Integrators who build welding cells for makers of trailers, farm machinery and steel furniture need a floor-mounted six-axis arc welding robot arm, delivered with wire feeder and MIG torch. Their workpieces are long frames with joints inside corners, where a loose torch cable catches on clamps. They buy the arm by the dozen and fit it to floor plates and control cabinets they already stock. Each cell has its own fence, so the integrator must be able to narrow the arm's turn with fixed stops.

The arm works two shifts in fume, spatter and grinding dust at 5 to 45 °C. Welding current must not stray into the arm or its drives. A torch that hits a clamp should survive.

The maker has machining, gear-cutting, sheet-metal, welding, painting and assembly shops. Foundries, forges, moulders, extruders, spring makers and drive and cable suppliers are within reach.

| Need | Target |
|---|---|
| Volume | 1,500 a year |
| Payload at the tool flange, torch included | 3 kg, its centre 100 mm beyond the flange or 100 mm off its axis |
| Reach, turning axis to wrist | 1.9 m |
| Repeatability | ±0.1 mm |
| Speed: turn, shoulder, elbow | at least 170°/s |
| Speed: roll and bend; twist | at least 360°/s; 540°/s |
| Turn | ±160°, can be narrowed by fixed stops |
| Torch twist | ±180° without unwinding |
| Welding | 300 A, 1.2 mm wire |
| Supply to the drives | 200 V, 2 kW mean |
| Mass with feeder and torch | at most 320 kg |
| Floor plate | four M16 on a 335 mm square |
| Price to the integrator, without cabinet | about €25,000 |

# The design

**Getting 3 kg out to 1.9 m**

The worst case is the arm stretched level. I set the shoulder 150 mm ahead of the turning axis, the lower arm at 760 and the upper arm at 970, with its roll line 220 above the elbow. That gives 150 + 760 + √(970² + 220²) = 1,904.6 mm. The 220 offset adds 25 mm of reach and leaves room behind the elbow for the feeder, in line with the upper arm.

Weight rules the shoulder. Adding up the links, I estimate 780 N m stretched out. Cables add about (1.3 kg × 1.3 m + 2 kg × 0.6 m) × 9.81 = 28, which makes 808. A 1.3 kW motor of 8.3 N m through a 120:1 cycloidal reducer would give 8.3 × 120 × 0.8 = 797 N m and miss that. Through 132:1 it gives 8.3 × 132 × 0.8 = 876, which I rate at 875, and the arm still swings at 175°/s. The reducer is good for 1,080. A spring balancer would relieve the motor, but it adds a mechanism, mass and a swept space beside the arm. A larger motor would be one more type to buy. The price aim decides it: no balancer, and the same motor for turn and shoulder. I accept a thin margin of 875 − 808 = 67 N m.

That margin also picks the metals. The spare 67 N m at the elbow's 0.76 m lever is 9 kg, and the elbow casing alone would weigh 26 kg more in iron, so an iron arm is out. Lower arm, elbow casing, extension tube, fork and wrist are cast in A356 aluminium. Base and turning head are grey iron, because their weight loads no shoulder motor and the mass limit allows it. At 1,500 a year these large hollow castings suit sand moulds and cores. Pressure-die tools of that size would weigh on the price, and weldments would need jigs and stress relief. Faces carry 3 mm of machining stock and walls have 1.5° of draft.

In normal work stresses are low beside the 60 MPa or so that sand-cast A356-T6 bears in fatigue, though notches at the openings have yet to be worked out. The lower arm is about 130 × 96 with walls near 10 mm, so the shoulder's 2,450 N m peak gives roughly 20 MPa. The 154 × 6 mm extension tube sees under 9 MPa at the elbow's 840 N m peak.

**Six drives**

- **Turn.** There is no weight to lift, only inertia, about 120 kg m² stretched out by my estimate. The 2,240 N m peak brings it to speed in about 0.2 s. A pinion beside the axis drives a hollow 27:1 reducer, 121:1 in all. The reducer is rated 980 N m against 800 from the motor, and its own bearings carry the arm. A tube of 62 mm bore up the middle takes the cables.
- **Elbow.** I estimate 228 N m needed. The motor gives 2.9 × 121 × 0.8 = 281, and the reducer bears 410.
- **Roll.** Estimated need 17.8 N m. The motor gives 0.32 × 86.4 × 0.72 = 19.9. The strain wave set's 16 N m becomes 27.6 after the 95:55 gear pair. One crossed roller bearing of 110 mm bore takes the tilt.
- **Bend.** The payload asks 3 × 9.81 × 0.3 = 8.8 N m. With the wrist's own weight I estimate 14.4. The motor gives 0.32 × 80 × 0.72 = 18.4, and the reducer bears 24. The wrist's bearings lie about 91 mm apart, so 14.4 N m sideways loads each with under 160 N.
- **Twist.** The payload asks 3 × 9.81 × 0.1 = 2.9 N m, and the drive gives 8.

All six are bought 200 V servomotors with brake and absolute encoder. Reducers are bought too.

**A cable that has to follow the torch**

A torch cable slung outside a slim solid wrist is the simple choice. With ±180° of twist on top of roll it wraps round the arm and catches clamps. So the 26 mm cable runs from the feeder through the roll shaft, the tube and the fork, and down a 37 mm bore on the twist axis.

That hollow line decides where the wrist motors go. At the elbow they would need concentric drive tubes round the cable. I put both 100 W motors across the fork's root, under the cable, with a toothed belt along each prong. Together they weigh 1.2 kg, about 0.6 m from the elbow, which costs that axis 7 N m. A cast wall 6 to 7 mm thick and a rubber seal round the leads keep spatter out of the motor tunnel. The belt covers are gravity die-cast with 4 mm walls.

For ±0.1 mm I go after backlash. The roll pinion is split, and four 104 N springs at 30 mm radius turn one half against the other. That is 4 × 104 × 0.03 × 95/55 = 21.6 N m at the axis, above the rated torque but below the 58 N m peak, so hard starts can open the teeth. The bend reducer sits directly on its axis. Twist has a bevel and a spur mesh, each set to 0.03 mm. At the contact tip, 80 mm off axis, that is (0.03/42 + 0.03/14/5.25) × 80 = 0.09 mm. A preloaded back-to-back bearing pair holds the flange.

The bevel pair is bought. The gears and pinions we make are 42CrMo4, turned, hobbed and hardened, with ground seats. Light housings and pulleys are turned from aluminium bar or tube. Brackets and sheet steel plates are laser-cut, so a change needs no tool.

**Stopping the arm, and keeping current out of it**

Stretched out at 190°/s, which is above the shoulder's 175, the arm carries about 460 J, rotor not counted. A polyurethane buffer takes it over 10 mm, so the peak is 2 × 460 / 0.01 = 92 kN. The lug behind it is 80 × 54 mm, which makes 21 MPa of shear. At 159 mm from the axis the blow is 14.6 kN m, or about 31 kN on one M16 when the arm lies over a corner of the foot. It also bends the lower arm to around 100 MPa and passes through the turn reducer's bearings and screws, so the stop is to be tested. First the load, with the rotor's share, has to be held against both reducers' momentary limits and the arm's yield; if it is too high, the buffers must be longer.

The turn has no built-in stop. The head has M8 threads every 15° and the base has two M10 threads, so the integrator can add dogs and a block. Screws alone won't hold them: ½ × 120 × 3.44² = 710 J, rotor not counted, makes 142 kN over 10 mm, and two M10 of class 12.9 shear at about 85 kN. Block and dogs must bear on cast shoulders, with buffers worked out for that energy and the rotor's, and the connector box's roof, only 8 mm under the head, must be lowered where the dogs pass.

The welding cable has 70 mm² of copper, 4.3 A/mm² at 300 A. The feeder is live, so it stands on 4 mm acetal with its screws in laminate bushes. The torch has two barriers: a laminate holder and an acetal disc. Between them a bought crash mount tilts 5° from 12 N m and stops the robot. That doesn't save the torch at full speed: the stretched arm takes about 6.5 m/s × 0.2 s / 2 = 0.65 m to stop, and 5° is 30 mm at the tip. The speed allowed near clamps has to be worked out.

The leads and gas hose for the elbow and beyond run through the lower arm in a 40 mm woven sleeve. Outside it, the wrapped welding cable crosses the elbow. Its seat at the feeder slants 35°, so that it leaves past the lower arm's edge when the elbow is fully raised.

**Building and servicing it**

The base, turn reducer and head go together first, then the lower arm and shoulder motor. The roll drive is built into the elbow casing on the bench, with its sprung teeth pinned in line until they mesh. The elbow goes onto the arm, then its motor. The wrist is also built on the bench. It goes between the prongs, and a picked shim takes up its end play. Fork, tube and wrist then go onto the elbow as one. Cables are laid while every cover is off. Feeder and torch come last.

Turn, shoulder, elbow, roll, bend and twist each have a grease inlet and an outlet or vent. A 6 mm pin zeroes the first four axes. A second battery socket lets a new encoder battery go in before the old one comes out.

**Check**

Three changes I call for aren't in the model that follows yet, and all three hold up its release: fixed stops for the turn, a stop for the elbow and a plate on the side box.

- Volume, 1,500: sand moulds, gravity dies and bar work suit it.
- Payload, 3 kg: elbow and twist have the torque. Shoulder, roll and bend are to be tested. Roll and bend use 17.8 of 19.9 and 14.4 of 18.4 N m before the cables' weight and stiffness. The shoulder uses 808 of 875 N m with the cables' weight. That is 8% to spare on estimates, before the weight of the elbow stop I ask for below, so the motor's current is still to be measured with the first arm held out level.
- Reach: met, 1,904 mm.
- Repeatability: to be tested. Turn backlash is the main risk: the gear pair's 0.18 mm makes 0.18/90.75/27 × 1,904 = 0.14 mm at the wrist, before the reducer's own. A closer mesh has to be worked out.
- Speed: met. Turn, shoulder and elbow reach 197, 175 and 210°/s at 3,970, 3,850 and 4,240 rpm. Roll and bend reach 410°/s, twist 610°/s, all within motor speed.
- Turn: ±180° is met. Narrowing it by fixed stops is missed until they hold 710 J and the rotor's share, and clear the connector box.
- Twist: met, ±200°. Cable life is to be tested.
- Welding: sized for 300 A and 1.2 mm wire. Torch heating is to be tested.
- Supply: 200 V met. The 2 kW mean is to be tested on a welding cycle, as the motors' ratings add up to more.
- Mass: met by estimate, 288 kg.
- Floor plate: met, 18 mm holes on 335 mm.
- Price: not costed; quotes have to settle it before release. The shared motor, the missing balancer and the sand castings serve it.
- Two shifts, dust, 5 to 45 °C: not shown. Such motors are usually rated at 40 °C, so the suppliers have to give their torque at 45 °C, and the drives' life and seals have to be worked out.
- Torch surviving a clamp: missed at full speed, until the speed allowed near clamps is worked out and set.
- Cabinets: not shown. Amplifiers, encoder signals and plugs have to be matched to the integrators' stock.

Weak spots remain. At the ends of travel the sleeve closes to about R83 and the welding cable to about R86. That is 7 diameters of the thickest lead and 5 of the welding cable; unless their makers allow it in motion, the loops must grow. Over much of the elbow's range that cable leans on the casing's side box, so its wrap is the wearing part. A stiff sleeve would push it tighter, which I want to see on the first arm. If the wrap and the cable's own rubber under it wear through, welding current gets into the arm, so the side box needs an acetal plate where the cable leans. How far that reaches round the box's edges has to be worked out through the elbow's whole range, and until the plate is fitted, keeping the current out of the arm counts as missed. Elbow, roll, bend and twist have only the controller's limits, with no hard stop, and so has the turn until the integrator fits one. An overrun elbow would tear the live welding cable, so it needs a buffered stop like the shoulder's, but nearer the axis than the cable, so as not to pinch it, its load to be worked out. Whether roll, bend and twist need one too is still to be settled.

design.py (build123d, millimetres) builds the pieces and their assembly, and ends with product, the parts list, where each made piece names the folder of its shop programs. Its other words: bodies: what moves as one, the first standing still; joins: how the copies of a body hold; joints: a tree, each at 0 in the pose drawn; couples: gears, screws, belts and cables; cables: drawn only; order: each copy with the way it comes from, and how far; show: about six seconds of the product at work; stands: false if it is held, hung or bolted down; mounted: what a wall, door or bench holds; bends: pressed aside as the other moves; yearly: how many are made in a year; spec: the ratings, loads, sizes and flows of such a product; drives: what moves each axis; tools: tool points with their payload. Part 1 of 6:

FILE: design.py
"""Six-axis arc welding robot: 3 kg payload, 1,904 mm reach, hollow upper arm and wrist, with wire feeder and MIG torch.

Axes from the floor out: S turn, L shoulder, U elbow, R roll, B bend, T twist. "Near" is -y, the side of the lower arm.
Castings and sheet pieces are drawn in the frame of their link; turned pieces about their own z, at their levels along the joint."""

import functools
import math
from bisect import bisect
from dataclasses import dataclass
from itertools import accumulate

from build123d import *


# ---------------------------------------------------------------- skeleton and pose
SHOULDER = (150, 505)  # axis L ahead of axis S, and above the floor
LOWER_ARM, ELBOW_OFFSET, UPPER_ARM = 760, 220, 970
WRIST_OFFSET, FLANGE_DROP = 30, 200
LEAN, RISE, BEND = -39, 34, -7  # lower arm from upright, upper arm from level, wrist from square
L_RANGE, U_RANGE = (-110, 155), (-86, 150)  # U link against link; counted from level, as the controller does, it covers -165 to +255

FLOOR = Location()
LOWER = Pos(SHOULDER[0], 0, SHOULDER[1]) * Rot(0, LEAN, 0)
ELBOW = LOWER * Pos(0, 0, LOWER_ARM) * Rot(0, -LEAN - RISE, 0)
FORK = ELBOW * Pos(UPPER_ARM, 0, ELBOW_OFFSET)
WRIST = FORK * Rot(0, -BEND, 0)
UPRIGHT = Plane((0, 0, 0), x_dir=(0, 0, 1), z_dir=(0, 1, 0))  # for rows (z, x0, x1, y0, y1, fullness, parting)

DRAFT, STOCK, COVER_STOCK = 1.5, 3, 1.5  # of the castings

# ---------------------------------------------------------------- outer shapes
FOOT, FOOT_HIGH, FOOT_CORNER, FOOT_BULGE = 375, 28, 20, 196
ANCHOR_SQUARE, ANCHOR_HOLE = 335, 18  # for four M16 floor bolts
DRUM = [(0, FOOT_HIGH), (186, FOOT_HIGH), (183, 153, 9), (173, 155, 3), (172, 178, 3), (0, 178)]  # radius, z, corner radius
BOX_BACK, BOX_WIDE, BOX_TOP = -316, 224, 174
STOP_PAD = (160, 196, 36, 140)  # takes the stop block of S: x0, x1, wide, top

HEAD_FACE = 182
TURNTABLE = [(0, HEAD_FACE - STOCK), (203, HEAD_FACE - STOCK), (203, 203, 7), (189, 206, 3), (188, 225, 7), (175, 228, 3), (152, 320, 38), (0, 340)]
NOSE_AT, NOSE = 145, [(0, HEAD_FACE - STOCK), (100, HEAD_FACE - STOCK), (100, 211, 10), (0, 222)]
TRAY_BACK, TRAY_SIDES, TRAY_TOP = -284, (-88, 112), 264
TRAY_LEDGE = (-150, 232)  # y, z: the tray's near end is stepped down, so that the arm clears it over its buffer's stroke
NECK = [(206, 30, 196, -72, 84, 2.4, 0), (280, 38, 202, -66, 90, 2.6, 0), (330, 42, 216, -62, 86, 3, 0), (390, 42, 248, -58, 70, 3.5, 0),
        (450, 44, 269, -55, 40, 4, 0), (495, 42, 268, -52, 16, 4, 0)]
BARREL = [(0, -57), (101, -57, 3), (103, -67), (128, -67, 4), (131, 0), (130, 32, 20), (0, 32)]  # about axis L: radius, y
MARK_LUG = (112, 140, 600, 651)  # carries the zero hole of L: x0, x1, z0, z1
ZERO_PIN, S_ZERO, L_ZERO, U_ZERO, R_ZERO = 6, (-240, -60), (-24, 139), (-30, -85), (-85, 0)  # a pin passes through both links when the axis is at its zero

ARM_PARTING, ARM_HUBS = -112, (128, 85)
ARM = [(*row, ARM_PARTING) for row in [
    (-ARM_HUBS[0], -128, 128, -150, -98, (8, 6)), (45, -119, 119, -152, -98, (8, 6)), (110, -88, 88, -170, -98, (8, 6)), (175, -69, 69, -191, -96, (6, 8)),
    (260, -67, 67, -191, -95, (6, 8)), (440, -65, 65, -191, -95, (6, 8)), (525, -65, 65, -191, -95, (6, 8)), (620, -74, 74, -176, -95, (6, 7)),
    (710, -84, 84, -161, -95, (8, 7)), (LOWER_ARM + ARM_HUBS[1], -85, 85, -155, -95, (8, 7))]]
ARM_ROOM = [(*row, ARM_PARTING - 20) for row in [(122, -60, 60, -162, -107, 6), (185, -57, 57, -181, -105, 6), (520, -55, 55, -181, -104, 6), (670, -64, 64, -154, -104, 6)]]
ARM_PADS = [(232, 80, -85, 75), (400, 200, -89, 68)]  # cast pads on the inner face, which stand out of the front edge: z, long, y, x
ARM_PORTS, ARM_PORT = (345, 455, 600), 52  # core openings in the inner face
ARM_MOUTHS = [((0, -161, 152), (0.08, -0.26, -1)), ((2, -165, 522), (-0.25, -0.36, 1))]  # where the harness leaves: a point, and the way out
ARM_DISH, ARM_DISH_FLOOR, ARM_DISH_STEP = 66, -140, 700
PLATES_AT, PLATE_SEAT, PLATE = (214, 482), -188, (-80, 50, 62, 4)  # harness plates: z; y; x0, x1, high, thick
PLATE_HOLES = [(38, 22), (38, -22), (-36, 22), (-36, -22)]
WELD_CABLE, WELD_CABLE_X, WELD_CABLE_BARE = 20, -54, 17  # 70 mm2: across in its liner, place on the arm, across without the liner
WRAPPED_CABLE = 24  # the same in its spiral wrap
CLIP_Y, CLIP_WIDE, CLIP_WALL, CLIP_MOUTH = -152, 16, 3.5, (34, 25)  # behind each plate an open clip holds the harness; its mouth: wide, lead-in angle
SADDLE = (19, 25, 16, 2)  # cable saddle: half the hole spacing, half its length, wide, thick

ELBOW_HUB = [(0, -59), (96, -59, 4), (99, 0), (98, 18, 10), (0, 18)]  # about axis U: radius, y
ELBOW_WEB = [(0, 0, 90), (100, -22, 22), (130, 101, 15), (-30, 101, 15)]  # circles in x, z
GEARCASE = [(-42, 86, 114, -44, 122, 8, 0), (5, 86, 154, -48, 130, 8, 0), (55, 86, 186, -54, 142, 8, 0), (105, 86, 185, -68, 168, 8, 0), (155, 86, 185, -96, 174, 8, 0),
            (ELBOW_OFFSET + 113, 86, 185, -113, 140, 8, 0)]
GEARCASE_POCKET, WEB_POCKETS = [(114, 8, 9), (160, 62, 9), (160, 78, 9), (114, 78, 9)], [[(-26, 84, 8), (74, 40, 8), (74, 84, 8)], [(76, 14, 8), (76, -32, 8)]]
SIDE_BOX, SIDE_BOX_FACE = [(102, 122, 18), (148, 122, 18), (164, 150, 18), (164, 292, 18), (124, 296, 18), (102, 274, 18)], -205
CASING_BACK, CASING_FRONT, FEEDER_SEAT = 92, 178, 112

TUBE_START, TUBE_END, TUBE_D, TUBE_WALL, TUBE_FLANGE = 198, 502, 154, 6, 184

FORK_ROOT, FORK_TIP, LEAD_SLOT = TUBE_END - UPPER_ARM, 52, -358
TUNNEL, TUNNEL_CORNER, TUNNEL_WALL = (-432, -278), 14, 7  # of the wrist motors: from and to in x; its wall to the torch cable's channel
FORK_FACES, FORK_GAP = (-55, 71), (-33, 61)  # y of the cover seats, and of the prongs' inner faces
FORK_ROWS = [(FORK_ROOT - STOCK, -69, 67, -69, 69, 2, 0), (-446, -82, 61, -78, 68, 3.8, 0), (-415, -98, 54, -84, 66, 7, 0), (-365, -100, 44, -84, 65, 8, 0),
             (-280, -100, 34, -84, 65, 8, 0), (-210, -94, 30, -84, 65, 8, 0), (-130, -84, 34, -84, 65, 8, 0), (-55, -68, 44, -84, 65, 8, 0),
             (FORK_TIP, -53, 51, -84, 65, 8, 0)]  # x, z0, z1, -y1, -y0, fullness, parting
FORK_CHEEK = [(-460, -140, 20), (100, -140, 20), (100, 90, 20), (-300, 90, 60), (-460, 0, 60)]
COVER_SPINE, COVER_R, COVER_DEEP, COVER_WALL, COVER_FOOT = [(0, 0), (-290, -47), (-402, -47)], 45, 30, 4, 8

WRIST_GAP, WRIST_EARS, WRIST_FACE, WRIST_TOP, WRIST_D = 21, (-31, 58), -160, -122, 97
NEAR_EAR = [(0, 0, 37), (2, -140, 16), (24, -140, 16)]
FAR_EAR, COLUMN_WIDE = 44, 48
LUG_SQUARE, LUG_R = 76, 6

# ---------------------------------------------------------------- lofted bodies

def section(x, y0, y1, z0, z1, n, mid, slope, side):
    """The outline across X at x: y0 to y1 wide at height mid, z0 to z1 high. n: 2 an ellipse, 3 full, 6 nearly square; (above, below) if they differ. Both halves lean in from mid by slope, the draft."""
    y, half, edges = (y0 + y1) / 2, (y1 - y0) / 2, []
    for high, power in zip((z1 - mid, z0 - mid), n if isinstance(n, tuple) else (n, n)):
        if abs(high) < 1e-6:
            edges.append(Edge.make_line((x, y1, mid), (x, y0, mid)))
            continue
        lean = min(slope * abs(high), 0.6 * half)
        turns = [k * math.pi / 400 for k in range(401)]
        rise = [abs(math.sin(t)) ** (2 / power) if 0 < k < 400 else 0 for k, t in enumerate(turns)]
        fine = [Vector(x, y + (half - lean * r) * math.copysign(abs(math.cos(t)) ** (2 / power), math.cos(t)), mid + high * r) for t, r in zip(turns, rise)]
        run = [0, *accumulate((b - a).length for a, b in zip(fine, fine[1:]))]
        spots = [(bisect(run, s := run[-1] * k / 12) - 1, s) for k in range(1, 12)]
        points = [fine[0], *(fine[i] + (fine[i + 1] - fine[i]) * ((s - run[i]) / (run[i + 1] - run[i])) for i, s in spots), fine[-1]]
        ways = [Vector(0, -lean, way * high).normalized() * (run[-1] / 12) for way in (1, -1)]
        edges.append(Edge.make_spline(points, ways, parameters=list(range(13)), scale=False))
    return Wire([edges[side < 0], Edge.make_line((x, y0, mid), (x, y1, mid))] if side else edges)


def rounded(s, depth, how):
    """Rows that close the end s over depth: a "dome", a barrel about "y" or "z" (which narrows at its tip, for draft), or "flat" with an edge of that radius."""
    x, y0, y1, z0, z1, n, mid = s
    y, out = (y0 + y1) / 2, []
    for f in (0.12, 0.2, 0.3, 0.4, 0.5, 0.6, 0.7, 0.8, 0.87, 0.93, 0.97, 0.99, 1):
        fy, fz = {"dome": (f, f), "y": (1, f), "z": (f, 1 - (1 - f) ** 4 * 1.3), "flat": (1, 1)}[how]
        edge = abs(depth) * (1 - f) * (how == "flat")
        out.append((x + depth * (1 - math.sqrt(1 - f * f)), y + (y0 - y) * fy + edge, y + (y1 - y) * fy - edge, mid + (z0 - mid) * fz + edge, mid + (z1 - mid) * fz - edge, n, mid))
    return out


def even(rows):
    """Rows at even steps, on curves that pass through the given ones and never overshoot them: a loft through uneven sections bulges."""
    flat = [(*r[:5], *(r[5] if isinstance(r[5], tuple) else (r[5], r[5])), r[6]) for r in rows]
    steps = [math.hypot(b[0] - a[0], max(abs(v - u) for u, v in zip(a[1:5], b[1:5]))) for a, b in zip(flat, flat[1:])]
    rates = [[(v - u) / h for u, v in zip(a, b)] for a, b, h in zip(flat, flat[1:], steps)]
    slopes = [rates[0], *([2 * p * q / (p + q) if p * q > 0 else 0 for p, q in zip(a, b)] for a, b in zip(rates, rates[1:])), rates[-1]]
    out, count = [], min(max(round(sum(steps) / 15), 20), 40)
    for i in range(count):
        s, k = i * sum(steps) / (count - 1), 0
        while k < len(steps) - 1 and s > steps[k]:
            s, k = s - steps[k], k + 1
        t, h = s / steps[k], steps[k]
        r = [(1 + 2 * t) * (1 - t) ** 2 * a + t * (1 - t) ** 2 * h * p + t * t * (3 - 2 * t) * b + t * t * (t - 1) * h * q for a, b, p, q in zip(flat[k], flat[k + 1], slopes[k], slopes[k + 1])]
        out.append((*r[:5], (r[5], r[6]), r[7]))
    return out


def laid(rows, wall, start, end, past):
    rows = [(*r[:5], r[5] if len(r) > 5 else 2.5, r[6] if len(r) > 6 else (r[3] + r[4]) / 2) for r in rows]
    if wall:
        slope = lambda k, i: (rows[min(k + 1, len(rows) - 1)][i] - rows[max(k - 1, 0)][i]) / (rows[min(k + 1, len(rows) - 1)][0] - rows[max(k - 1, 0)][0])
        rows = [(r[0], *(r[i] + wall * math.hypot(1, slope(k, i)) * (1 if i % 2 else -1) for i in range(1, 5)), *r[5:]) for k, r in enumerate(rows)]
    for way, how in ((1, start), (-1, end)):
        first, rest = (rows[0], rows[1:]) if way > 0 else (rows[-1], rows[-2::-1])
        first = (first[0] + way * (wall if how else -past * bool(wall)), *first[1:])
        rows = ((rounded(first, way * max(how[0] - wall, 1), how[1]) if how else [first]) + rest)[::way]
    return even(rows)


def body(rows, wall=0.0, start=None, end=None, side=0, past=1.0, draft=1.5, at=Plane.XY):
    """A smooth solid along X through rows (x, y0, y1, z0, z1, n, mid); n and mid may be left off; mid = z0 (a flat bottom) is for solid bodies with square or dome ends only.
    start, end: (depth, "dome", "y", "z" or "flat") closes that end inside the first or last x, round or with an edge radius, and the next row lies further in than depth; None cuts it square and leaves it open.
    With wall: the room inside, which runs past an open end. side: 1 or -1 gives only what lies above or below mid; a room then reaches 1 past it, so that a half shell is the one less the other. at: where X, Y and Z lie."""
    rows = [(*r[:6], r[6] - side * bool(wall)) for r in laid(rows, wall, start, end, past)]
    near = [(rows[max(k - 1, 0)], rows[min(k + 1, len(rows) - 1)]) for k in range(len(rows))]
    steep = [min(math.hypot(1, max(abs(b[1] - a[1]), abs(b[2] - a[2])) / (b[0] - a[0])), 4) for a, b in near]
    return Solid.make_loft([at * section(*r, math.tan(math.radians(draft)) * s, side) for r, s in zip(rows, steep)])


# ---------------------------------------------------------------- sketches and plain bodies

def across(y):
    """The plane of x and z at y; it looks to the near side."""
    return Plane.XZ.offset(-y)


def ring(d, count, start=0.0, centre=(0, 0)):
    return [(centre[0] + d / 2 * math.cos(a), centre[1] + d / 2 * math.sin(a)) for a in (math.radians(start + 360 * k / count) for k in range(count))]


def corners(wide, high, centre=(0, 0)):
    return [(centre[0] + u * wide / 2, centre[1] + v * high / 2) for u, v in ((1, 1), (-1, 1), (-1, -1), (1, -1))]


def outline(points):
    """A polygon through (u, v) or (u, v, corner radius)."""
    with BuildSketch() as sketch:
        with BuildLine():
            Polyline(*[p[:2] for p in points], close=True)
        make_face()
        for u, v, radius in (p for p in points if len(p) == 3):
            fillet(sketch.vertices().sort_by_distance((u, v, 0))[0], radius)
    return sketch.sketch


def wrapped(circles):
    """The outline of a band laid anticlockwise round circles (u, v, radius)."""
    runs = []
    for (u, v, r), (p, q, s) in zip(circles, circles[1:] + circles[:1]):
        a = math.atan2(q - v, p - u) - math.acos((r - s) / math.hypot(p - u, q - v))
        runs.append([Vector(u + r * math.cos(a), v + r * math.sin(a)), Vector(p + s * math.cos(a), q + s * math.sin(a))])
    with BuildSketch() as sketch:
        with BuildLine():
            for (start, end), (following, _) in zip(runs, runs[1:] + runs[:1]):
                Line(start, end)
                TangentArc(end, following, tangent=(end - start).normalized())
        make_face()
    return sketch.sketch


def panel(u0, u1, v0, v1, radius):
    return Pos((u0 + u1) / 2, (v0 + v1) / 2) * outline([(u, v, radius) for u, v in corners(u1 - u0, v1 - v0)])


def drafted(sketch, plane, high, edge=0.0, draft=DRAFT):
    """The sketch raised from a parting plane (or sunk, if high is negative) with draft, its far edge rounded."""
    face, way = (plane * sketch).face(), plane.z_dir * math.copysign(1, high)
    with BuildPart() as block:
        extrude(face if face.normal_at().dot(way) > 0 else -face, abs(high), taper=draft)
        if edge:
            fillet(block.faces().sort_by(Axis(plane.origin, way))[-1].edges(), edge)
    return block.part


def spun(profile, place=Location()):
    """A profile of (radius, level) or (radius, level, corner radius), revolved about the z of place."""
    with BuildPart() as solid:
        revolve((Plane.XZ * outline(profile)).faces(), Axis.Z)
    return place * solid.part


def spot(side, level, point=(0, 0)):
    """A place on a face that looks to side, such as "-Y", at that level of the axis; point gives the other two coordinates in their order."""
    k = "XYZ".index(side[1])
    origin, normal = [*point], [0, 0]
    origin.insert(k, level)
    normal.insert(k, int(side[0] + "1"))
    return Plane(tuple(origin), x_dir=(0, 1, 0) if k == 0 else (1, 0, 0), z_dir=tuple(normal)).location


def rod(d, start, end, place=Location(), edge=0):
    rim = (edge,) if edge else ()
    return spun([(0, start), (d / 2, start, *rim), (d / 2, end, *rim), (0, end)], place)


def block(x0, x1, y0, y1, z0, z1, edge=0):
    with BuildPart() as box:
        with Locations(((x0 + x1) / 2, (y0 + y1) / 2, (z0 + z1) / 2)):
            Box(x1 - x0, y1 - y0, z1 - z0)
        if edge:
            fillet(box.edges(), edge)
    return box.part


def slab(sketch, plane, start, end, edge=0):
    """The sketch between two levels of the plane's normal."""
    with BuildPart() as solid:
        extrude((plane.offset(start) * sketch).faces(), end - start, dir=plane.z_dir)
        if edge:
            ends = solid.faces().filter_by(plane).sort_by(Axis(plane.origin, plane.z_dir))
            fillet(ends[0].edges() + ends[-1].edges(), edge)
    return solid.part


def polar(radius, angle):
    return radius * math.cos(angle), radius * math.sin(angle)


# ---------------------------------------------------------------- machined features
# Each lies on a face that looks to a side ("+Z", "-Y", ...); levels are coordinates along that axis.

PITCH = {3: 0.5, 4: 0.7, 5: 0.8, 6: 1, 8: 1.25, 10: 1.5}
CLEARANCE = {3: 3.4, 4: 4.5, 5: 5.5, 6: 6.6, 8: 9, 10: 11}
COUNTERBORE = {3: 6.5, 4: 8, 5: 10, 6: 11, 8: 15, 10: 18}
WASHER, WIDE_WASHER = {4: ("ISO7089", 4.3, 9, 0.8), 6: ("ISO7089", 6.4, 12, 1.6), 10: ("ISO7089", 10.5, 20, 2)}, ("ISO7093", 6.4, 18, 1.6)
LEAD, DRILL_POINT = 0.5, 140  # lead-in chamfer of fits and turned edges
SLIP, TIGHT = 0.04, 0.03  # a pilot is this much under its seat, a shaft in a pressed hub this much over
LIGHT_PRESS = 0.01  # a pinned stem inside a bearing's journal is this much over
CLOSE_SLIP = 0.02  # play of the pilots that centre the roll motor on its strain wave gear
SEAL_RAMP = (1.5, 25)  # a seal track starts so much lower a side, under the free lip, and rises at this angle
WIDE_SLIP = 0.17  # play of the two large pilots that are aligned as their screws are tightened
NIP = 0.1  # stays open between two pieces that clamp a third
RING_NIP, PAIR_NIP = 0.3, 0.7  # the same at the roll bearing's rings and at the output pair's, which are sold up to 0.12 and 0.5 under their width
FIT = True


def seated(bore, outside, wide, tight=0.005, slides=False):
    """A bearing's journal (k5, or g5 where it slides into a bearing that is already in place), its seat (K6, or as tight as given) and its width."""
    over = 0.004 if bore <= 10 else 0.006 if bore <= 30 else 0.009
    return bore + over * (-1.8 if slides else 1), outside - tight, wide


@dataclass
class Feature:
    name: str
    side: str
    level: float

    def depth(self, floor):
        return (self.level - floor) * int(self.side[0] + "1")

    def sunk(self, profile, points):
        """A profile of (radius, depth), revolved at each point."""
        cutter = spun([(r, -depth) for r, depth in profile], Rot(0, 0, 17))
        return [spot(self.side, self.level, p) * cutter for p in points]


@dataclass
class Facing(Feature):
    """A flat: round if size is a diameter, else a rectangle with corners of R20."""
    centre: tuple
    size: object
    stock: float = STOCK + 1

    def room(self):
        if not isinstance(self.size, tuple):
            return self.sunk([(0, 0), (self.size / 2, 0), (self.size / 2, -self.stock), (0, -self.stock)], [self.centre])
        u, v = self.size[0] / 2, self.size[1] / 2
        return [slab(panel(-u, u, -v, v, 20), Plane(spot(self.side, self.level, self.centre)), 0, self.stock)]


@dataclass
class Bore(Feature):
    """Steps of (diameter, floor), each narrower than the last; (diameter, floor, FIT) is a finished seat with a lead-in."""
    centre: tuple
    steps: list
    above: float = 0.5

    def room(self):
        profile, top = [(0, -self.above)], 0
        for d, floor, *fit in self.steps:
            mouth = d / 2 + LEAD * bool(fit)
            profile += [(mouth, -self.above)] * (top == 0) + [(mouth, top)] * bool(top or fit) + [(d / 2, top + LEAD)] * bool(fit) + [(d / 2, top := self.depth(floor))]
        return self.sunk(profile + [(0, top)], [self.centre])


@dataclass
class BackBore(Feature):
    """Steps of (diameter, from, to) behind an opening, cut through it with a disc."""
    centre: tuple
    opening: float
    steps: list

    def room(self):
        walls = [(d / 2, self.depth(level)) for d, *levels in self.steps for level in levels]
        return self.sunk([(0, walls[0][1]), *walls, (0, walls[-1][1])], [self.centre])


@dataclass
class BackFace(Feature):
    """The back of a flange between two diameters, cut round its rim with a disc."""
    centre: tuple
    between: tuple
    wide: float

    def room(self):
        inner, outer = (d / 2 for d in self.between)
        return self.sunk([(inner, 0), (outer + 1, 0), (outer + 1, self.wide), (inner, self.wide)], [self.centre])


@dataclass
class Drilled(Feature):
    """Holes of full diameter down to floor; seat is a counterbore (diameter, floor)."""
    points: list
    d: float
    floor: float
    seat: tuple = None
    point = DRILL_POINT

    def drill(self):
        """The drill's diameter, and the depth of its full diameter."""
        return self.d, self.depth(self.floor)

    def room(self):
        (drill, deep), top = self.drill(), self.depth(self.seat[1]) if self.seat else -0.5
        profile = [(0, -0.5), *([(self.seat[0] / 2, -0.5), (self.seat[0] / 2, top)] if self.seat else []), (self.d / 2, top), (self.d / 2, self.depth(self.floor))]
        if drill < self.d:
            profile += [(drill / 2, self.depth(self.floor)), (drill / 2, deep)]
        return self.sunk(profile + [(0, deep + drill / 2 / math.tan(math.radians(self.point / 2)))], self.points)


class JigDrilled(Drilled):
    point = 118


@dataclass
class Tapped(Drilled):
    fine: float = None

    @property
    def pitch(self):
        return self.fine or PITCH[self.d]

    def drill(self):
        return round(self.d - self.pitch + 0.01, 1), self.depth(self.floor) + 2 * self.pitch


class Reamed(Drilled):
    def drill(self):
        return self.d - 0.2, self.depth(self.floor) + 1


@dataclass
class Slots(Feature):
    """Round-ended slots, each from one centre to another."""
    runs: list
    wide: float
    floor: float

    def room(self):
        face, rooms = Plane(spot(self.side, self.level)), []
        for run in self.runs:
            a, b = (face.to_local_coords(spot(self.side, self.level, p).position) for p in run)
            with BuildSketch() as slot:
                SlotCenterPoint((a + b) / 2, b, self.wide)
            rooms.append(slab(slot.sketch, face, -self.depth(self.floor), 0.5))
        return rooms


@dataclass
class Grooves(Feature):
    """The grooves of a pulley for S4.5M belts: arched flanks, a round root and rounded tips."""
    teeth: int
    floor: float
    centre: tuple = (0, 0)

    def line(self, cutter=0.0):
        """Half of the groove that lies along x, or a line so far inside it: at the tip, where the flank begins, and where it ends."""
        pitch, (flank, root, edge) = self.teeth * BELT_PITCH / (2 * math.pi), GROOVE
        lag, rim = math.asin(BELT_TOOTH[0] / 2 / pitch), pitch - BELT_CORD - edge
        pivot = Vector(polar(pitch, -lag))
        corner = Vector(polar(rim, math.acos((pitch ** 2 + rim ** 2 - (flank + edge) ** 2) / (2 * pitch * rim)) - lag))
        bottom = Vector(pivot.X - math.sqrt((flank - root) ** 2 - pivot.Y ** 2), 0)
        return [corner + corner.normalized() * (edge + cutter), *(pivot + (p - pivot).normalized() * (flank - cutter) for p in (corner, bottom))]

    def room(self):
        (tip, upper, lower), (flank, root, edge) = self.line(), GROOVE
        with BuildSketch() as groove:
            with BuildLine():
                Polyline((tip.X + 1, 0), tip + (1, 0), tip)
                RadiusArc(tip, upper, edge)
                RadiusArc(upper, lower, -flank)
                mirror(about=Plane.XZ)
                RadiusArc(lower, (lower.X, -lower.Y), -root)
            make_face()
        return [Rot(0, 0, 360 * k / self.teeth) * slab(groove.sketch, Plane.XY, self.floor, self.level + 0.5) for k in range(self.teeth)]


def zero_mark(side, level, point):
    """One of two dots that lie side by side when an axis is at its zero."""
    return JigDrilled("zero mark", side, level, [point], 2, level - 1.5 * int(side[0] + "1"))


def machine(features):
    """Cuts the features out of the part that is being built."""
    for feature in features:
        add(feature.room(), mode=Mode.SUBTRACT, clean=False)


@dataclass
class Turning:
    """A turned body along z from start. Steps are (diameter, up to), or (diameter, up to, diameter there) for a cone; every outside corner has a lead-in."""
    start: float
    outside: list
    inside: list = None
    recess: tuple = None  # a groove in the bore: diameter, from, to
    ramp: tuple = None  # the end of a track that enters a lip seal: diameter, level
    groove: tuple = None  # a groove in the outside: diameter, from, to

    def line(self, steps, way):
        points, z = [], self.start
        for k, (d, end, *cone) in enumerate(steps):
            first, last = d / 2, (cone or [d])[0] / 2
            before = steps[k - 1][::2][-1] / 2 if k else first - way
            after = steps[k + 1][0] / 2 if k + 1 < len(steps) else last - way
            leads = [LEAD if d >= 9.5 - 4 * (way > 0) and way * (r - other) > LEAD else 0 for r, other in ((first, before), (last, after))]
            points += self.corner(first, z, leads[0], way, 1) + self.corner(last, end, leads[1], way, -1)[::-1]
            z = end
        return [p for p, q in zip(points, points[1:] + [None]) if p != q]

    def corner(self, r, level, lead, way, onward):
        """From the end face at that level to the round face."""
        if self.ramp and level == self.ramp[1] and abs(2 * r - self.ramp[0]) < LEAD:
            foot = self.ramp[0] / 2 - SEAL_RAMP[0]
            return [(foot, level), (r, level + onward * (r - foot) / math.tan(math.radians(SEAL_RAMP[1])))]
        return [(r - way * lead, level), (r, level + onward * lead)]

    def lines(self):
        return self.line(self.outside, 1), self.line(self.inside or [(0, self.outside[-1][1])], -1)

    def section(self):
        outer, inner = self.lines()
        return (Plane.XZ * outline(outer + inner[::-1])).faces()


@dataclass
class Gear:
    """Involute spur teeth of 20 degrees between two levels; one tooth points along x."""
    module: float
    teeth: int
    start: float
    end: float
    shift: float = 0
    play: float = 0.06  # each tooth is thinned by this share of the module

    @property
    def tip(self):
        return round(self.module * (self.teeth + 2 + 2 * self.shift), 2)

    @property
    def backlash(self):
        return round(self.play * self.module, 2)

    def flank(self):
        """(radius, half the tooth's angle) from root to tip."""
        pressure, pitch = math.radians(20), self.module * self.teeth / 2
        base, root = pitch * math.cos(pressure), self.tip / 2 - 2.25 * self.module
        half = (self.module * (math.pi / 2 + 2 * self.shift * math.tan(pressure)) - self.backlash) / (2 * pitch) + math.tan(pressure) - pressure
        low = max(base, root)
        flank = [(r, half - math.tan(a := math.acos(base / r)) + a) for r in (low, 0.6 * low + 0.2 * self.tip, self.tip / 2)]
        return [(root, flank[0][1] + 0.004)] * (root < base) + flank

    def gaps(self):
        flank, step, edges = self.flank(), 2 * math.pi / self.teeth, []
        for k in range(self.teeth):
            rising, falling = ([(*polar(r, k * step + way * a), self.start) for r, a in flank] for way in (-1, 1))
            edges += [Edge.make_three_point_arc(*side[-3:]) for side in (rising, falling)] + [Edge.make_line(*side[:2]) for side in (rising, falling) if len(side) > 3]
            edges += [Edge.make_line(rising[-1], falling[-1]), Edge.make_line(falling[0], (*polar(flank[0][0], (k + 1) * step - flank[0][1]), self.start))]
        return Face(Wire.make_circle(self.tip / 2 + 1, Plane.XY.offset(self.start)), [Wire.combine(edges)[0]])


def meshing(teeth, mate, way, phase=0.0):
    """How far a gear of mate teeth is turned to mesh with one of so many teeth, seen from which it lies that way."""
    return (way + 180 + 180 / mate + (way - phase) * teeth / mate) % (360 / mate)


@dataclass
class Screws:
    """A set of screws whose heads bear at a level and look to a side."""
    size: int
    length: float
    side: str
    level: float
    points: list
    standard: str = "ISO4762"
    washer: tuple = None  # under each head: standard, bore, outside, thick

    @property
    def seat(self):
        """The level at which the heads, or their washers, bear."""
        return self.level - (self.washer[3] if self.washer else 0) * int(self.side[0] + "1")

    def reach(self, extra):
        return self.level - (self.length + extra) * int(self.side[0] + "1")

    def tapped(self, name, level, side=None):
        """Their threads, in the face at that level."""
        return Tapped(name, side or self.side, level, self.points, self.size, round(self.reach(1.6 * PITCH[self.size]), 2))

    def passing(self, name, far, sunk_from=None, side=None):
        """Their clearance holes down to the far face, counterbored from a level if the heads are sunk."""
        seat = (self.washer[2] + 1 if self.washer else COUNTERBORE[self.size], self.seat) if sunk_from is not None else None
        return Drilled(name, side or self.side, sunk_from if seat else self.seat, self.points, CLEARANCE[self.size], far - 0.5 * int(self.side[0] + "1"), seat)

    def places(self):
        return [spot(self.side, self.level, p) for p in self.points]


@dataclass
class Circlip:
    """A retaining ring to DIN 471 or 472: the diameters of its shaft or bore and of its groove, the groove's width, and the ring's sizes."""
    d: float
    root: float
    wide: float
    thick: float
    band: float
    lug: float
    eye: float


# ---------------------------------------------------------------- bought drives: frame sizes after the catalogues, lengths and bolt circles estimated

@dataclass(frozen=True)
class Motor:
    """AC servomotor with brake and absolute encoder. Its shaft points along z from the flange's face, its plugs along x."""
    frame: int
    flange: int
    pilot: tuple  # diameter, long
    circle: int
    screw: int
    shaft: tuple  # diameter, long, thread in its end
    key: tuple  # wide, long, from z
    stack: tuple  # lengths of stator, brake and encoder
    plugs: tuple  # diameter of the power plug and of the encoder plug, and how far they stand out

    def plug_ends(self):
        stator, brake, encoder = self.stack
        return [(self.frame / 2 + self.plugs[2], 0, z) for z in (self.plugs[0] / 2 + 3 - stator, -stator - brake - encoder / 2)]

    def screws(self, length, side, face, centre):
        return Screws(self.screw, length, side, face + self.flange * int(side[0] + "1"), ring(self.circle, 4, 45, centre))


MAIN_MOTOR = Motor(130, 12, (110, 6), 145, 8, (22, 55, 6), (6, 25, 25), (92, 36, 42), (28, 18, 34))
ELBOW_MOTOR = Motor(90, 10, (80, 6), 100, 6, (16, 35, 5), (5, 16, 15), (80, 30, 30), (20, 16, 26))
ROLL_MOTOR = Motor(60, 6, (50, 2.5), 70, 5, (8, 25, 3), (2, 10, 13), (36, 22, 16), (12, 10, 14))
WRIST_MOTOR = Motor(40, 5, (30, 2.5), 46, 4, (8, 20, 3), (2, 8, 11), (52, 28, 18), (9, 8, 7))
SHAFT_SHOULDER = 10
KEY_DEPTHS = {2: (1.2, 1), 3: (1.8, 1.4), 5: (3, 2.3), 6: (3.5, 2.8)}  # DIN 6885: in the shaft, in the hub


@dataclass(frozen=True)
class Cycloid:
    """Cycloidal reducer with its own pair of main bearings, along z from the carrier's face."""
    carrier: tuple  # diameter, long, bore, bolt circle, screws
    case: tuple  # diameter, from, to
    flange: tuple  # diameter, from, to, bolt circle, screw size
    cranks: tuple = None  # count, module of the first stage, crank diameter, gear from, gear to


TURN_REDUCER = Cycloid((176, 74, 70, 140, 12), (210, 7, 76), (250, 44, 70, 231, 10))
SHOULDER_REDUCER = Cycloid((182, 66, 40, 150, 12), (205, 6, 59), (244, 28, 52, 226, 10), (3, 1.5, 24, 68, 77))
ELBOW_REDUCER = Cycloid((118, 56, 22, 90, 9), (140, 6, 53), (170, 24, 46, 155, 6), (2, 1, 16, 58, 65))
INPUT_TEETH, CRANK_TEETH, PINION_SHIFT, L_CRANK_RATIO, U_CRANK_RATIO = 16, 48, 0.3, 44, 40
SLEEVE_RATIO, SLEEVE_JOURNAL = 27, 96
DISCS = (30, 44)  # the cycloid discs reach in to the cranks between these levels; drawn as one with the case
O_RING, O_GROOVE = 2, (1.6, 2.7)  # cord; groove deep, wide


@dataclass(frozen=True)
class StrainWave:
    """Strain wave set, along z from the circular spline's seat; the cup hangs below."""
    spline: tuple  # diameter, wide, bolt circle
    cup: tuple  # diameter, deep, boss diameter, boss bore, boss bolt circle
    hub: tuple  # bore, from, to, key
    ratio: int


ROLL_REDUCER = StrainWave((60, 6.5, 54), (44, 21, 28, 11, 20), (8, -3, 13, 2), 50)
BEND_REDUCER = StrainWave((70, 6, 62), (52, 8, 34, 20, 27), (10, -5, 4.5, 3), 80)

# ---------------------------------------------------------------- axis S: levels are z
S_DECK, S_DECK_UNDER, S_MOTOR_AT, S_MOTOR_FACE, S_MOTOR_PAD, HEAD_FLOOR = 112, 90, (-36, 105), 274, 146, 238
S_MOTOR_WAY = math.degrees(math.atan2(S_MOTOR_AT[1], S_MOTOR_AT[0]))
CENTRE_GEAR, S_PINION = Gear(1.5, 121, 200, 214), Gear(1.5, 27, 58, 76)
SLEEVE_PILOT, CABLE_TUBE_D = 84, 68
S_SEAL, S_INPUT_SEAL, INPUT_SEAL_AT = (80, 100, 10), (45, 62, 8), 22
TUBE_SEAL, LIP_GRIP, SLEEVE_FOOT = (CABLE_TUBE_D, 82, 7), 0.9, S_DECK + 10.1  # between the input sleeve and the cable tube
S_OUTLET, S_OUTLET_FROM, OUTLET_PLUG = ("+Y", 184, (0, 101)), (0, 50), (14, 1.5, 10)  # old grease leaves under the reducer; DIN 906 M14x1.5
DOME_HOLE, DOME_HOLE_AT, DOME_WALL = 72, (-12, -11), (323, 340)
LIMIT_CIRCLE, LIMIT_STEP, LIMIT_BLOCK_HOLES = 382, 15, [(0, 98), (0, 124)]  # for the dogs and the block with which a cell narrows the range of S
S_CARRIER_SCREWS = Screws(10, 35, "-Z", S_DECK_UNDER + 4, ring(TURN_REDUCER.carrier[3], 12, 15))
S_CASE_SCREWS = Screws(10, 45, "-Z", S_DECK + TURN_REDUCER.flange[1], ring(TURN_REDUCER.flange[3], 13, S_MOTOR_WAY)[1:])
CENTRE_GEAR_SCREWS = Screws(6, 16, "+Z", CENTRE_GEAR.end - 6.5, ring(102, 6))
S_MOTOR_SCREWS = MAIN_MOTOR.screws(25, "+Z", S_MOTOR_FACE, S_MOTOR_AT)

# ---------------------------------------------------------------- axis L: levels are y
L_CARRIER_FACE, L_MOTOR_FACE, BARREL_FACE, ARM_FACE, ARM_WELL = -50, -10, -64, -102, -137
L_PINION, L_INPUT_SEAL = Gear(1.5, INPUT_TEETH, 107, 118, PINION_SHIFT), (35, 52, 7)
L_CARRIER_SCREWS = Screws(10, 45, "+Y", L_MOTOR_FACE - 12, ring(SHOULDER_REDUCER.carrier[3], 12, 0, SHOULDER))
L_CASE_SCREWS = Screws(10, 45, "+Y", L_CARRIER_FACE - SHOULDER_REDUCER.flange[1], ring(SHOULDER_REDUCER.flange[3], 12, 15))
L_MOTOR_SCREWS = MAIN_MOTOR.screws(25, "+Y", L_MOTOR_FACE, SHOULDER)
# The hard stop: a buffer lies on each flank of a lug of the arm, and is squeezed square between it and a block of the head; its screws only keep it there.
# From 190 degrees a second, above the axis's 175, the stretched arm brings about 460 J, which a buffer takes in 10 of stroke at 92 kN or less, 4.5 degrees past the range.
STOP_LUG, STOP_LUG_ENDS, STOP_LUG_TOP, STOP_BLOCK_END = 80, (132, 186), -67, -92  # the lug's width, z and y; y of the block
BUFFER_THICK, BUFFER_WIDE, BUFFER_FOOT = 28, 28, 8  # the foot lies under the screws' heads
BUFFER_AT = (STOP_LUG_TOP - BUFFER_WIDE / 2, sum(STOP_LUG_ENDS) / 2)  # y, z
BUFFER_SCREWS = Screws(5, 20, "+Z", STOP_LUG / 2 + BUFFER_FOOT, [(0, 12), (0, -12)])

# ---------------------------------------------------------------- axis U: levels are y
U_CASE_FACE, U_MOTOR_FACE = ARM_FACE + ELBOW_REDUCER.flange[2], 15
U_PINION, U_INPUT_SEAL = Gear(1, INPUT_TEETH, 51, 60, PINION_SHIFT), (28, 40, 7)
U_CARRIER_SCREWS = Screws(10, 45, "-Y", ARM_DISH_FLOOR + 10, ring(ELBOW_REDUCER.carrier[3], 9, 0, (0, LOWER_ARM)), washer=WASHER[10])
U_CASE_SCREWS = Screws(6, 35, "-Y", ARM_FACE + ELBOW_REDUCER.flange[1], ring(ELBOW_REDUCER.flange[3], 12, 15))
U_MOTOR_SCREWS = ELBOW_MOTOR.screws(20, "+Y", U_MOTOR_FACE, (0, 0))

# ---------------------------------------------------------------- axis R: levels are x of the casing
ROLL_AXIS, PINION_AXIS = (0, ELBOW_OFFSET), (90, ELBOW_OFFSET - 67.5)
ROLL_GEAR, ROLL_PINION, SPRUNG_HALF = Gear(1.5, 95, 138, 153, -0.5), Gear(1.5, 55, 138, 148, 0.5), Gear(1.5, 55, 148, 153, 0.5)
ROLL_BEARING, ROLL_BEARING_AT, ROLL_BORE, END_WASHER = seated(110, 150, 16), 160, 76, 2
ROLL_FRONT_SEAL, ROLL_REAR_SEAL, ROLL_REAR_SEAL_AT, ROLL_MOTOR_SEAL = (130, 142, 7), (110, 122, 6), 128, (10, 22, 7)
PINION_REAR_BEARING, PINION_FRONT_BEARING, PINION_BEARINGS_AT = seated(30, 47, 9), seated(25, 42, 9, slides=True), (128, 162)
R_HOUSING_D, R_HOUSING_BACK, R_SPLINE_SEAT, R_MOTOR_FACE, BEARING_FLANGE_FRONT, TUBE_PILOT = 96, 82, 93, 70, 188, 146
R_PLATE_D, R_HOUSING_RIM = 96, R_HOUSING_BACK - 5  # the motor plate lies in a recess of the housing
R_CUP_FACE = R_SPLINE_SEAT + ROLL_REDUCER.cup[1]
SPRING_AT, SPRING, SPRING_FREE, SPRING_COILS = 30, (6, 1.2, 14), 17.8, 7  # backlash springs: radius; outside, wire, fitted length; free length; active coils
SPRING_PLACES = [Rot(0, 0, 45 + 90 * k) * Pos(0, SPRING_AT) for k in range(4)]  # 104 N each: 21.5 N m at axis R, which is more than its rated torque
SPRING_POCKET = 7.4  # wide
HALF_SCREWS = ring(54, 2)
SETTING_PIN, SETTING_HOLE, WINDING_HOLE = 6, (0, -SPRING_AT), (0, SPRING_AT)  # for a pull dowel ISO 8735 6 x 16, which holds the halves' teeth in line during assembly, and for a pin spanner
PINION_PHASE = meshing(ROLL_GEAR.teeth, ROLL_PINION.teeth, math.degrees(math.atan2(PINION_AXIS[1] - ELBOW_OFFSET, PINION_AXIS[0])))
SETTING_PORT = ring(2 * SPRING_AT, 1, PINION_PHASE - 90, PINION_AXIS)[0]  # in the casing's front, in line with the setting hole
ROLL_GEAR_SCREWS = Screws(6, 35, "-Z", 141, ring(93, 8))
BEARING_FLANGE_SCREWS = Screws(5, 16, "+Z", BEARING_FLANGE_FRONT - 5.5, ring(198, 8, 22.5))
TUBE_SCREWS = Screws(6, 16, "+Z", TUBE_START + 9, ring(170, 8, 22.5), washer=WASHER[6])
R_HOUSING_SCREWS = Screws(5, 25, "-Z", R_HOUSING_RIM, ring(111, 6))
R_SPLINE_SCREWS = Screws(3, 12, "-Z", R_SPLINE_SEAT - ROLL_REDUCER.spline[1], ring(ROLL_REDUCER.spline[2], 8, 22.5))
R_CUP_SCREWS = Screws(4, 10, "-Z", R_CUP_FACE - 3, ring(ROLL_REDUCER.cup[4], 8))
R_PLATE_SCREWS = Screws(5, 20, "-Z", R_MOTOR_FACE, ring(82, 4, 20))
R_MOTOR_SCREWS = ROLL_MOTOR.screws(16, "-Z", R_MOTOR_FACE, (0, 0))
FORK_SCREWS = Screws(6, 25, "-Z", TUBE_END - 13, ring(110, 5, 90), washer=WASHER[6])
FORK_DOWELS, TUBE_DOWEL = [(-55, -6), (55, -6)], [(85, 0)]

# ---------------------------------------------------------------- belts: levels run outward from the cover seats
BELT_PITCH, BELT_WIDE, BELT_CORD, MOTORS_BELOW = 4.5, 6, 0.38, -46
PULLEY = (12, 13.5, 21, 22.5)  # flange from, teeth from, teeth to, rim washer to
BELT_TOOTH, GROOVE = (2.93, 1.71), (3, 1, 0.5)  # S4.5M tooth: wide, high; radii of the groove: flank, root, tip


@dataclass(frozen=True)
class Belt:
    """A toothed belt from the pulley on the bend axis to its motor's pulley."""
    teeth: int
    driven: int
    driving: int

    @property
    def radii(self):
        return [n * BELT_PITCH / (2 * math.pi) for n in (self.driven, self.driving)]

    @property
    def centres(self):
        large, small = self.radii
        rest = self.teeth * BELT_PITCH - math.pi * (large + small)
        return (rest + math.sqrt(rest ** 2 - 8 * (large - small) ** 2)) / 4

    @property
    def motor(self):
        return -math.sqrt(self.centres ** 2 - MOTORS_BELOW ** 2), MOTORS_BELOW

    def lay(self, up):
        """In the pulleys' plane, whose y is up (1) or down (-1): the motor's place, the angle at which the belt leaves, its wrap there and its free run."""
        (large, small), motor = self.radii, (self.motor[0], up * self.motor[1])
        half = math.acos((large - small) / self.centres)
        return motor, math.atan2(motor[1], motor[0]) % (2 * math.pi) - half, 2 * half, self.centres * math.sin(half)

    def motor_phase(self, up):
        (large, small), (_, leaves, _, run) = self.radii, self.lay(up)
        return math.degrees(leaves - (large * leaves + run) / small) % (360 / self.driving)


BEND_BELT, TWIST_BELT = Belt(158, 20, 20), Belt(207, 40, 14)
MOTOR_PLATE, MOTOR_PLATE_HOLES = 4, [(24, 30.5), (-8, 30.5), (-8, -30.5), (24, -30.5)]
BEND_PLATE_SCREWS, TWIST_PLATE_SCREWS = (Screws(4, 12, side, y, [(belt.motor[0] + u, belt.motor[1] + v) for u, v in MOTOR_PLATE_HOLES], "ISO7380")
                                         for side, y, belt in (("-Y", FORK_FACES[0] - MOTOR_PLATE, BEND_BELT), ("+Y", FORK_FACES[1] + MOTOR_PLATE, TWIST_BELT)))
COVER_SLOPE = math.atan(COVER_SPINE[1][1] / COVER_SPINE[1][0])
COVER_NOTCHES = ([(polar(-s, COVER_SLOPE), COVER_SLOPE + way * math.pi / 2) for s in (34, 96, 172, 246) for way in (1, -1)]
                 + [((-350, COVER_SPINE[2][1]), way * math.pi / 2) for way in (1, -1)] + [(COVER_SPINE[2], math.pi)])  # a point of the spine, and the way to the rim
COVER_HOLES = [(x + (COVER_R - 4.5) * math.cos(a), z + (COVER_R - 4.5) * math.sin(a)) for (x, z), a in COVER_NOTCHES]
NEAR_COVER_SCREWS, FAR_COVER_SCREWS = Screws(4, 16, "-Y", FORK_FACES[0] - COVER_FOOT, COVER_HOLES), Screws(4, 16, "+Y", FORK_FACES[1] + COVER_FOOT, COVER_HOLES)

# ---------------------------------------------------------------- axis B: levels are -y
WRIST_BEARING, BEND_BEARING_AT, BEND_PILOT = seated(60, 78, 10), -FORK_GAP[0], 30
B_SPLINE_SEAT = 52
B_CUP_FACE, B_HOUSING_AT = B_SPLINE_SEAT - BEND_REDUCER.cup[1], B_SPLINE_SEAT + BEND_REDUCER.spline[1]
SHAFT_BEARING, NOSE_BEARING = seated(15, 28, 7), seated(8, 16, 5, slides=True)
BEND_HUB_SCREWS = Screws(4, 16, "+Z", B_CUP_FACE - 5, ring(44, 6, 30))
B_CUP_SCREWS = Screws(4, 10, "+Z", B_CUP_FACE + 3, ring(BEND_REDUCER.cup[4], 8))
B_HOUSING_SCREWS = Screws(3, 16, "+Z", B_HOUSING_AT + 3.5, ring(BEND_REDUCER.spline[2], 8, 22.5))

# ---------------------------------------------------------------- axis T: levels are y on the bend axis, and z in the wrist
TRANSFER_AXIS, TWIST_AXIS = (0, 40), (WRIST_OFFSET, 0)
CLOSE_MESH = 0.02  # 0.04 of backlash in each pair as cut; the shims and the output housing set it to 0.03, which is 0.09 at the wire
EAR_BEARING, TWIST_BEARING, TWIST_BEARINGS_AT, TWIST_PILOT, TWIST_FLANGE, CROSS_PIN_AT = seated(55, 72, 9, slides=True), seated(20, 32, 7), (61, 74), 60, 77, 71
BEVEL_TEETH, BEVEL_STEM, BEVEL_SEAT, WHEEL_FACE, SHIM = (14, 28), (10, 58, 75), -18, -6.5, 0.5
LOWER_NEEDLES, UPPER_NEEDLES, TRANSFER_BEARINGS_AT = seated(15, 28, 13, 0.025), seated(12, 24, 13, 0.032), (-133, -120, -52)  # P7, shared with a ball bearing that has C4 play for it; R7

# The bevel wheel's thrust goes down through a circlip on the shaft, the ball bearing, the lower needle bearing's outer ring and a circlip in the bore.
SHAFT_CIRCLIP, BORE_CIRCLIP = Circlip(15, 14.3, 1.1, 1, 2.2, 3.6, 1.7), Circlip(28, 29.4, 1.3, 1.2, 2.9, 4.8, 2)  # DIN 471 15 x 1, DIN 472 28 x 1.2
SHAFT_CIRCLIP_AT, BORE_CIRCLIP_AT = TRANSFER_BEARINGS_AT[1] + SHAFT_BEARING[2], TRANSFER_BEARINGS_AT[0] - BORE_CIRCLIP.thick
SHAFT_CIRCLIP_TOP, CIRCLIP_LAND = SHAFT_CIRCLIP_AT + SHAFT_CIRCLIP.thick, 3  # the land stands behind each groove
TRANSFER_PINION, OUTPUT_GEAR = Gear(1, 16, -156, -146, PINION_SHIFT, CLOSE_MESH), Gear(1, 84, -155, -147, -PINION_SHIFT, CLOSE_MESH)
# The flange runs without play in a matched pair of 25 degree angular contact bearings, back to back, whose load centres lie 42 apart.
# Their inner rings are ground back, and the output gear's screws draw them together, which sets the preload; they are drawn as clamped.
OUTPUT_BEARING, OUTPUT_BEARINGS_AT, OUTPUT_BORE, OUTPUT_END, RETAINER_D = seated(60, 78, 10), (-182, -172), 37, -191, 91
UPPER_SEAL, UPPER_SEAL_AT, LOWER_SEAL = (42, 55, 7), -138, (70, 82, 6)
TOOL_FLANGE, TOOL_FIT, FLANGE_PILOT = (88, 8), 42, 48  # the tool face: 42 H7 fit, four M4 on 76, one 4 H7 dowel hole
TWIST_HOUSING_SCREWS = Screws(3, 12, "+Z", FORK_FACES[1] + 5, ring(68, 6))
OUTPUT_GEAR_SCREWS = Screws(4, 20, "+Z", -152, ring(51.5, 6, 30))
OUTPUT_HOUSING_SCREWS = Screws(4, 16, "-Z", WRIST_FACE - 8, [p for p in corners(LUG_SQUARE, LUG_SQUARE) if p[0] > 0 or p[1] < 0] + [(-47, 27), (-14.5, 52)])
FLANGE_SCREWS = Screws(4, 10, "-Z", -FLANGE_DROP + 4.2, ring(59, 6))

# ---------------------------------------------------------------- torch
SENSOR_D, SENSOR_TOP, SENSOR_END, CAP_END, CAP_TAIL, CAP_WALL = 86, -206, -255, -300, -355, 2.5
SENSOR_COLLAR, SENSOR_BALL, SENSOR_PIVOT, SENSOR_TILT = (64, 4), 58, -240, 5  # the mount tilts about the pivot in a crash
MOUNT_D, MOUNT_BORE, MOUNT_FACE, HOLDER_FACE, HOLDER_TOP = 58, 34, -269, -274, -226
BODY_HEAD, BODY_SHANK, BODY_END, BODY_TOP, BODY_KEY, BODY_SLIT = 32, 24, -297, -235, (3, 8, -273), (3, -264)  # slit: wide, up to
CABLE_THREAD, CABLE_PIN_END, GAS_RING, GAS_GROOVE = (12, 1, 10), -216, 1.5, (1.15, 2)  # thread: diameter, pitch, long; cord; groove deep, wide
NECK_D, NECK_WALL, NECK_TOP, NECK_RUNS, NECK_BEND = 14, 3, -255, (150, 37), (30, 110)  # straight before and after; angle, radius
NECK_THREAD, NECK_PITCH, NECK_PIN_AT, JACKET_D = 15, 1, -270, 18
NOZZLE_AT = (18, 88)  # beyond the neck's end
SENSOR_BUSH, FEEDER_BUSH, MOTOR_BUSH = (4.1, 5.8, 9.6, 4.8, 1.6), (6.2, 7.7, 20, 5.8, 4), (6.2, 7.7, 18, 15.8, 4)  # insulating bushes: bore, collar, head, collar's length, head's height
TOOL_DOWELS, HOLDER_DOWEL = [(38, 0), (-38, 0)], (24, 0)  # flange to insulator, insulator to sensor; mount to holder
SENSOR_SCREWS = Screws(4, 20, "-Z", SENSOR_TOP - 7.4, ring(76, 4, 45), washer=WASHER[4])
HOLDER_SCREWS = Screws(4, 10, "-Z", HOLDER_FACE, ring(49, 4, 45))
NECK_SCREWS = Screws(4, 16, "+Y", 5.5, [(x, BODY_END + 5) for x in (-11, 11)])

# ---------------------------------------------------------------- covers, feeder and connectors
PLUG = (10, 1, 8)  # grease plugs, DIN 906 M10x1
SMALL_PLUG = (6, 6)  # set screws close the wrist's small grease ports
B_INLET, B_VENT, T_VENT = (Screws(*SMALL_PLUG, side, level, [point], "ISO4026") for side, level, point in
                           (("+Z", B_HOUSING_AT + 8.2, (21, 0)), ("+X", FORK_TIP - 3, (-48, 0)), ("+Y", WRIST_EARS[1], (-12, -139))))
LID, LID_THICK, LID_GROMMET, LID_SADDLE = (TRAY_BACK + 6, -178, TRAY_SIDES[0] + 6, TRAY_SIDES[1] - 6), 4, (-218, 58), (-205, -56)
LID_SCREWS = Screws(4, 10, "+Z", TRAY_TOP + LID_THICK, [(x, y) for x in (LID[0] + 8, LID[1] - 7) for y in (LID[2] + 8, LID[3] - 8)], "ISO7380")
STAY_AT, STAY_FOOT, STAY_HIGH, STAY_WIDE, STAY_THICK, STAY_TIES = (-218, 94), 42, 195, 20, 4, (360, 415)  # the shoulder motor's leads are tied to the front face of this stay on the lid
STAY_SCREWS = Screws(4, 8, "+Z", TRAY_TOP + LID_THICK + STAY_THICK + WASHER[4][3], [(STAY_AT[0] - back, STAY_AT[1]) for back in (20, 35)], washer=WASHER[4])
GROMMET = (36, 42, 50)  # bore, hole, lips
ELBOW_FITTING_AT, FITTING_FACE, FITTING_SQUARE, FITTING_FLANGE, FITTING_TAIL, FITTING_RISE = (12, 286), -162, 46, 4, 40, 38
SLEEVE_D, BOX_FITTING_AT, BOX_GROMMET_AT = 40, (-156, 150), (-66, 176)
HEAD_FITTING_SCREWS = Screws(4, 12, "-Y", FITTING_FACE - FITTING_FLANGE, corners(FITTING_SQUARE, FITTING_SQUARE, ELBOW_FITTING_AT)[1:])
REAR_COVER_THICK, GUIDE_D = 4, 58
REAR_COVER_BACK = CASING_BACK - REAR_COVER_THICK
REAR_COVER_SCREWS = Screws(4, 10, "-X", REAR_COVER_BACK, [(-190, 200), (-188, 272), (-100, 278), (-112, 121), (-48, 136), (0, 315), (82, 268)], "ISO7380")
BOX_FITTING_SCREWS = Screws(4, 8, "-X", REAR_COVER_BACK - FITTING_FLANGE, corners(FITTING_SQUARE, FITTING_SQUARE, BOX_FITTING_AT))
BRACKET_THICK, BRACKET_SIDES, BRACKET_FRONT, BRACKET_KNEE, BRACKET_TAIL = 6, (-62, 50), 50, -176, (120, 22)  # tail: long, angle
# The feed plate and its outlet carry the welding voltage. Plates and bushes part them from the arm, the motor and the valve's bracket by 4 or more
BRACKET_BEND, INSULATION, BUSH_HOLE = 8, 4, 8
FEED_PLATE, FEEDER_STEP = (-26, -10), 185  # y of the plate's faces; z of the step that carries the valve's bracket
FEEDER_FOOT = FEEDER_SEAT + BRACKET_THICK + INSULATION
BRACKET_SCREWS = Screws(6, 16, "+Z", FEEDER_SEAT + BRACKET_THICK, corners(56, 32, (8, -20)))
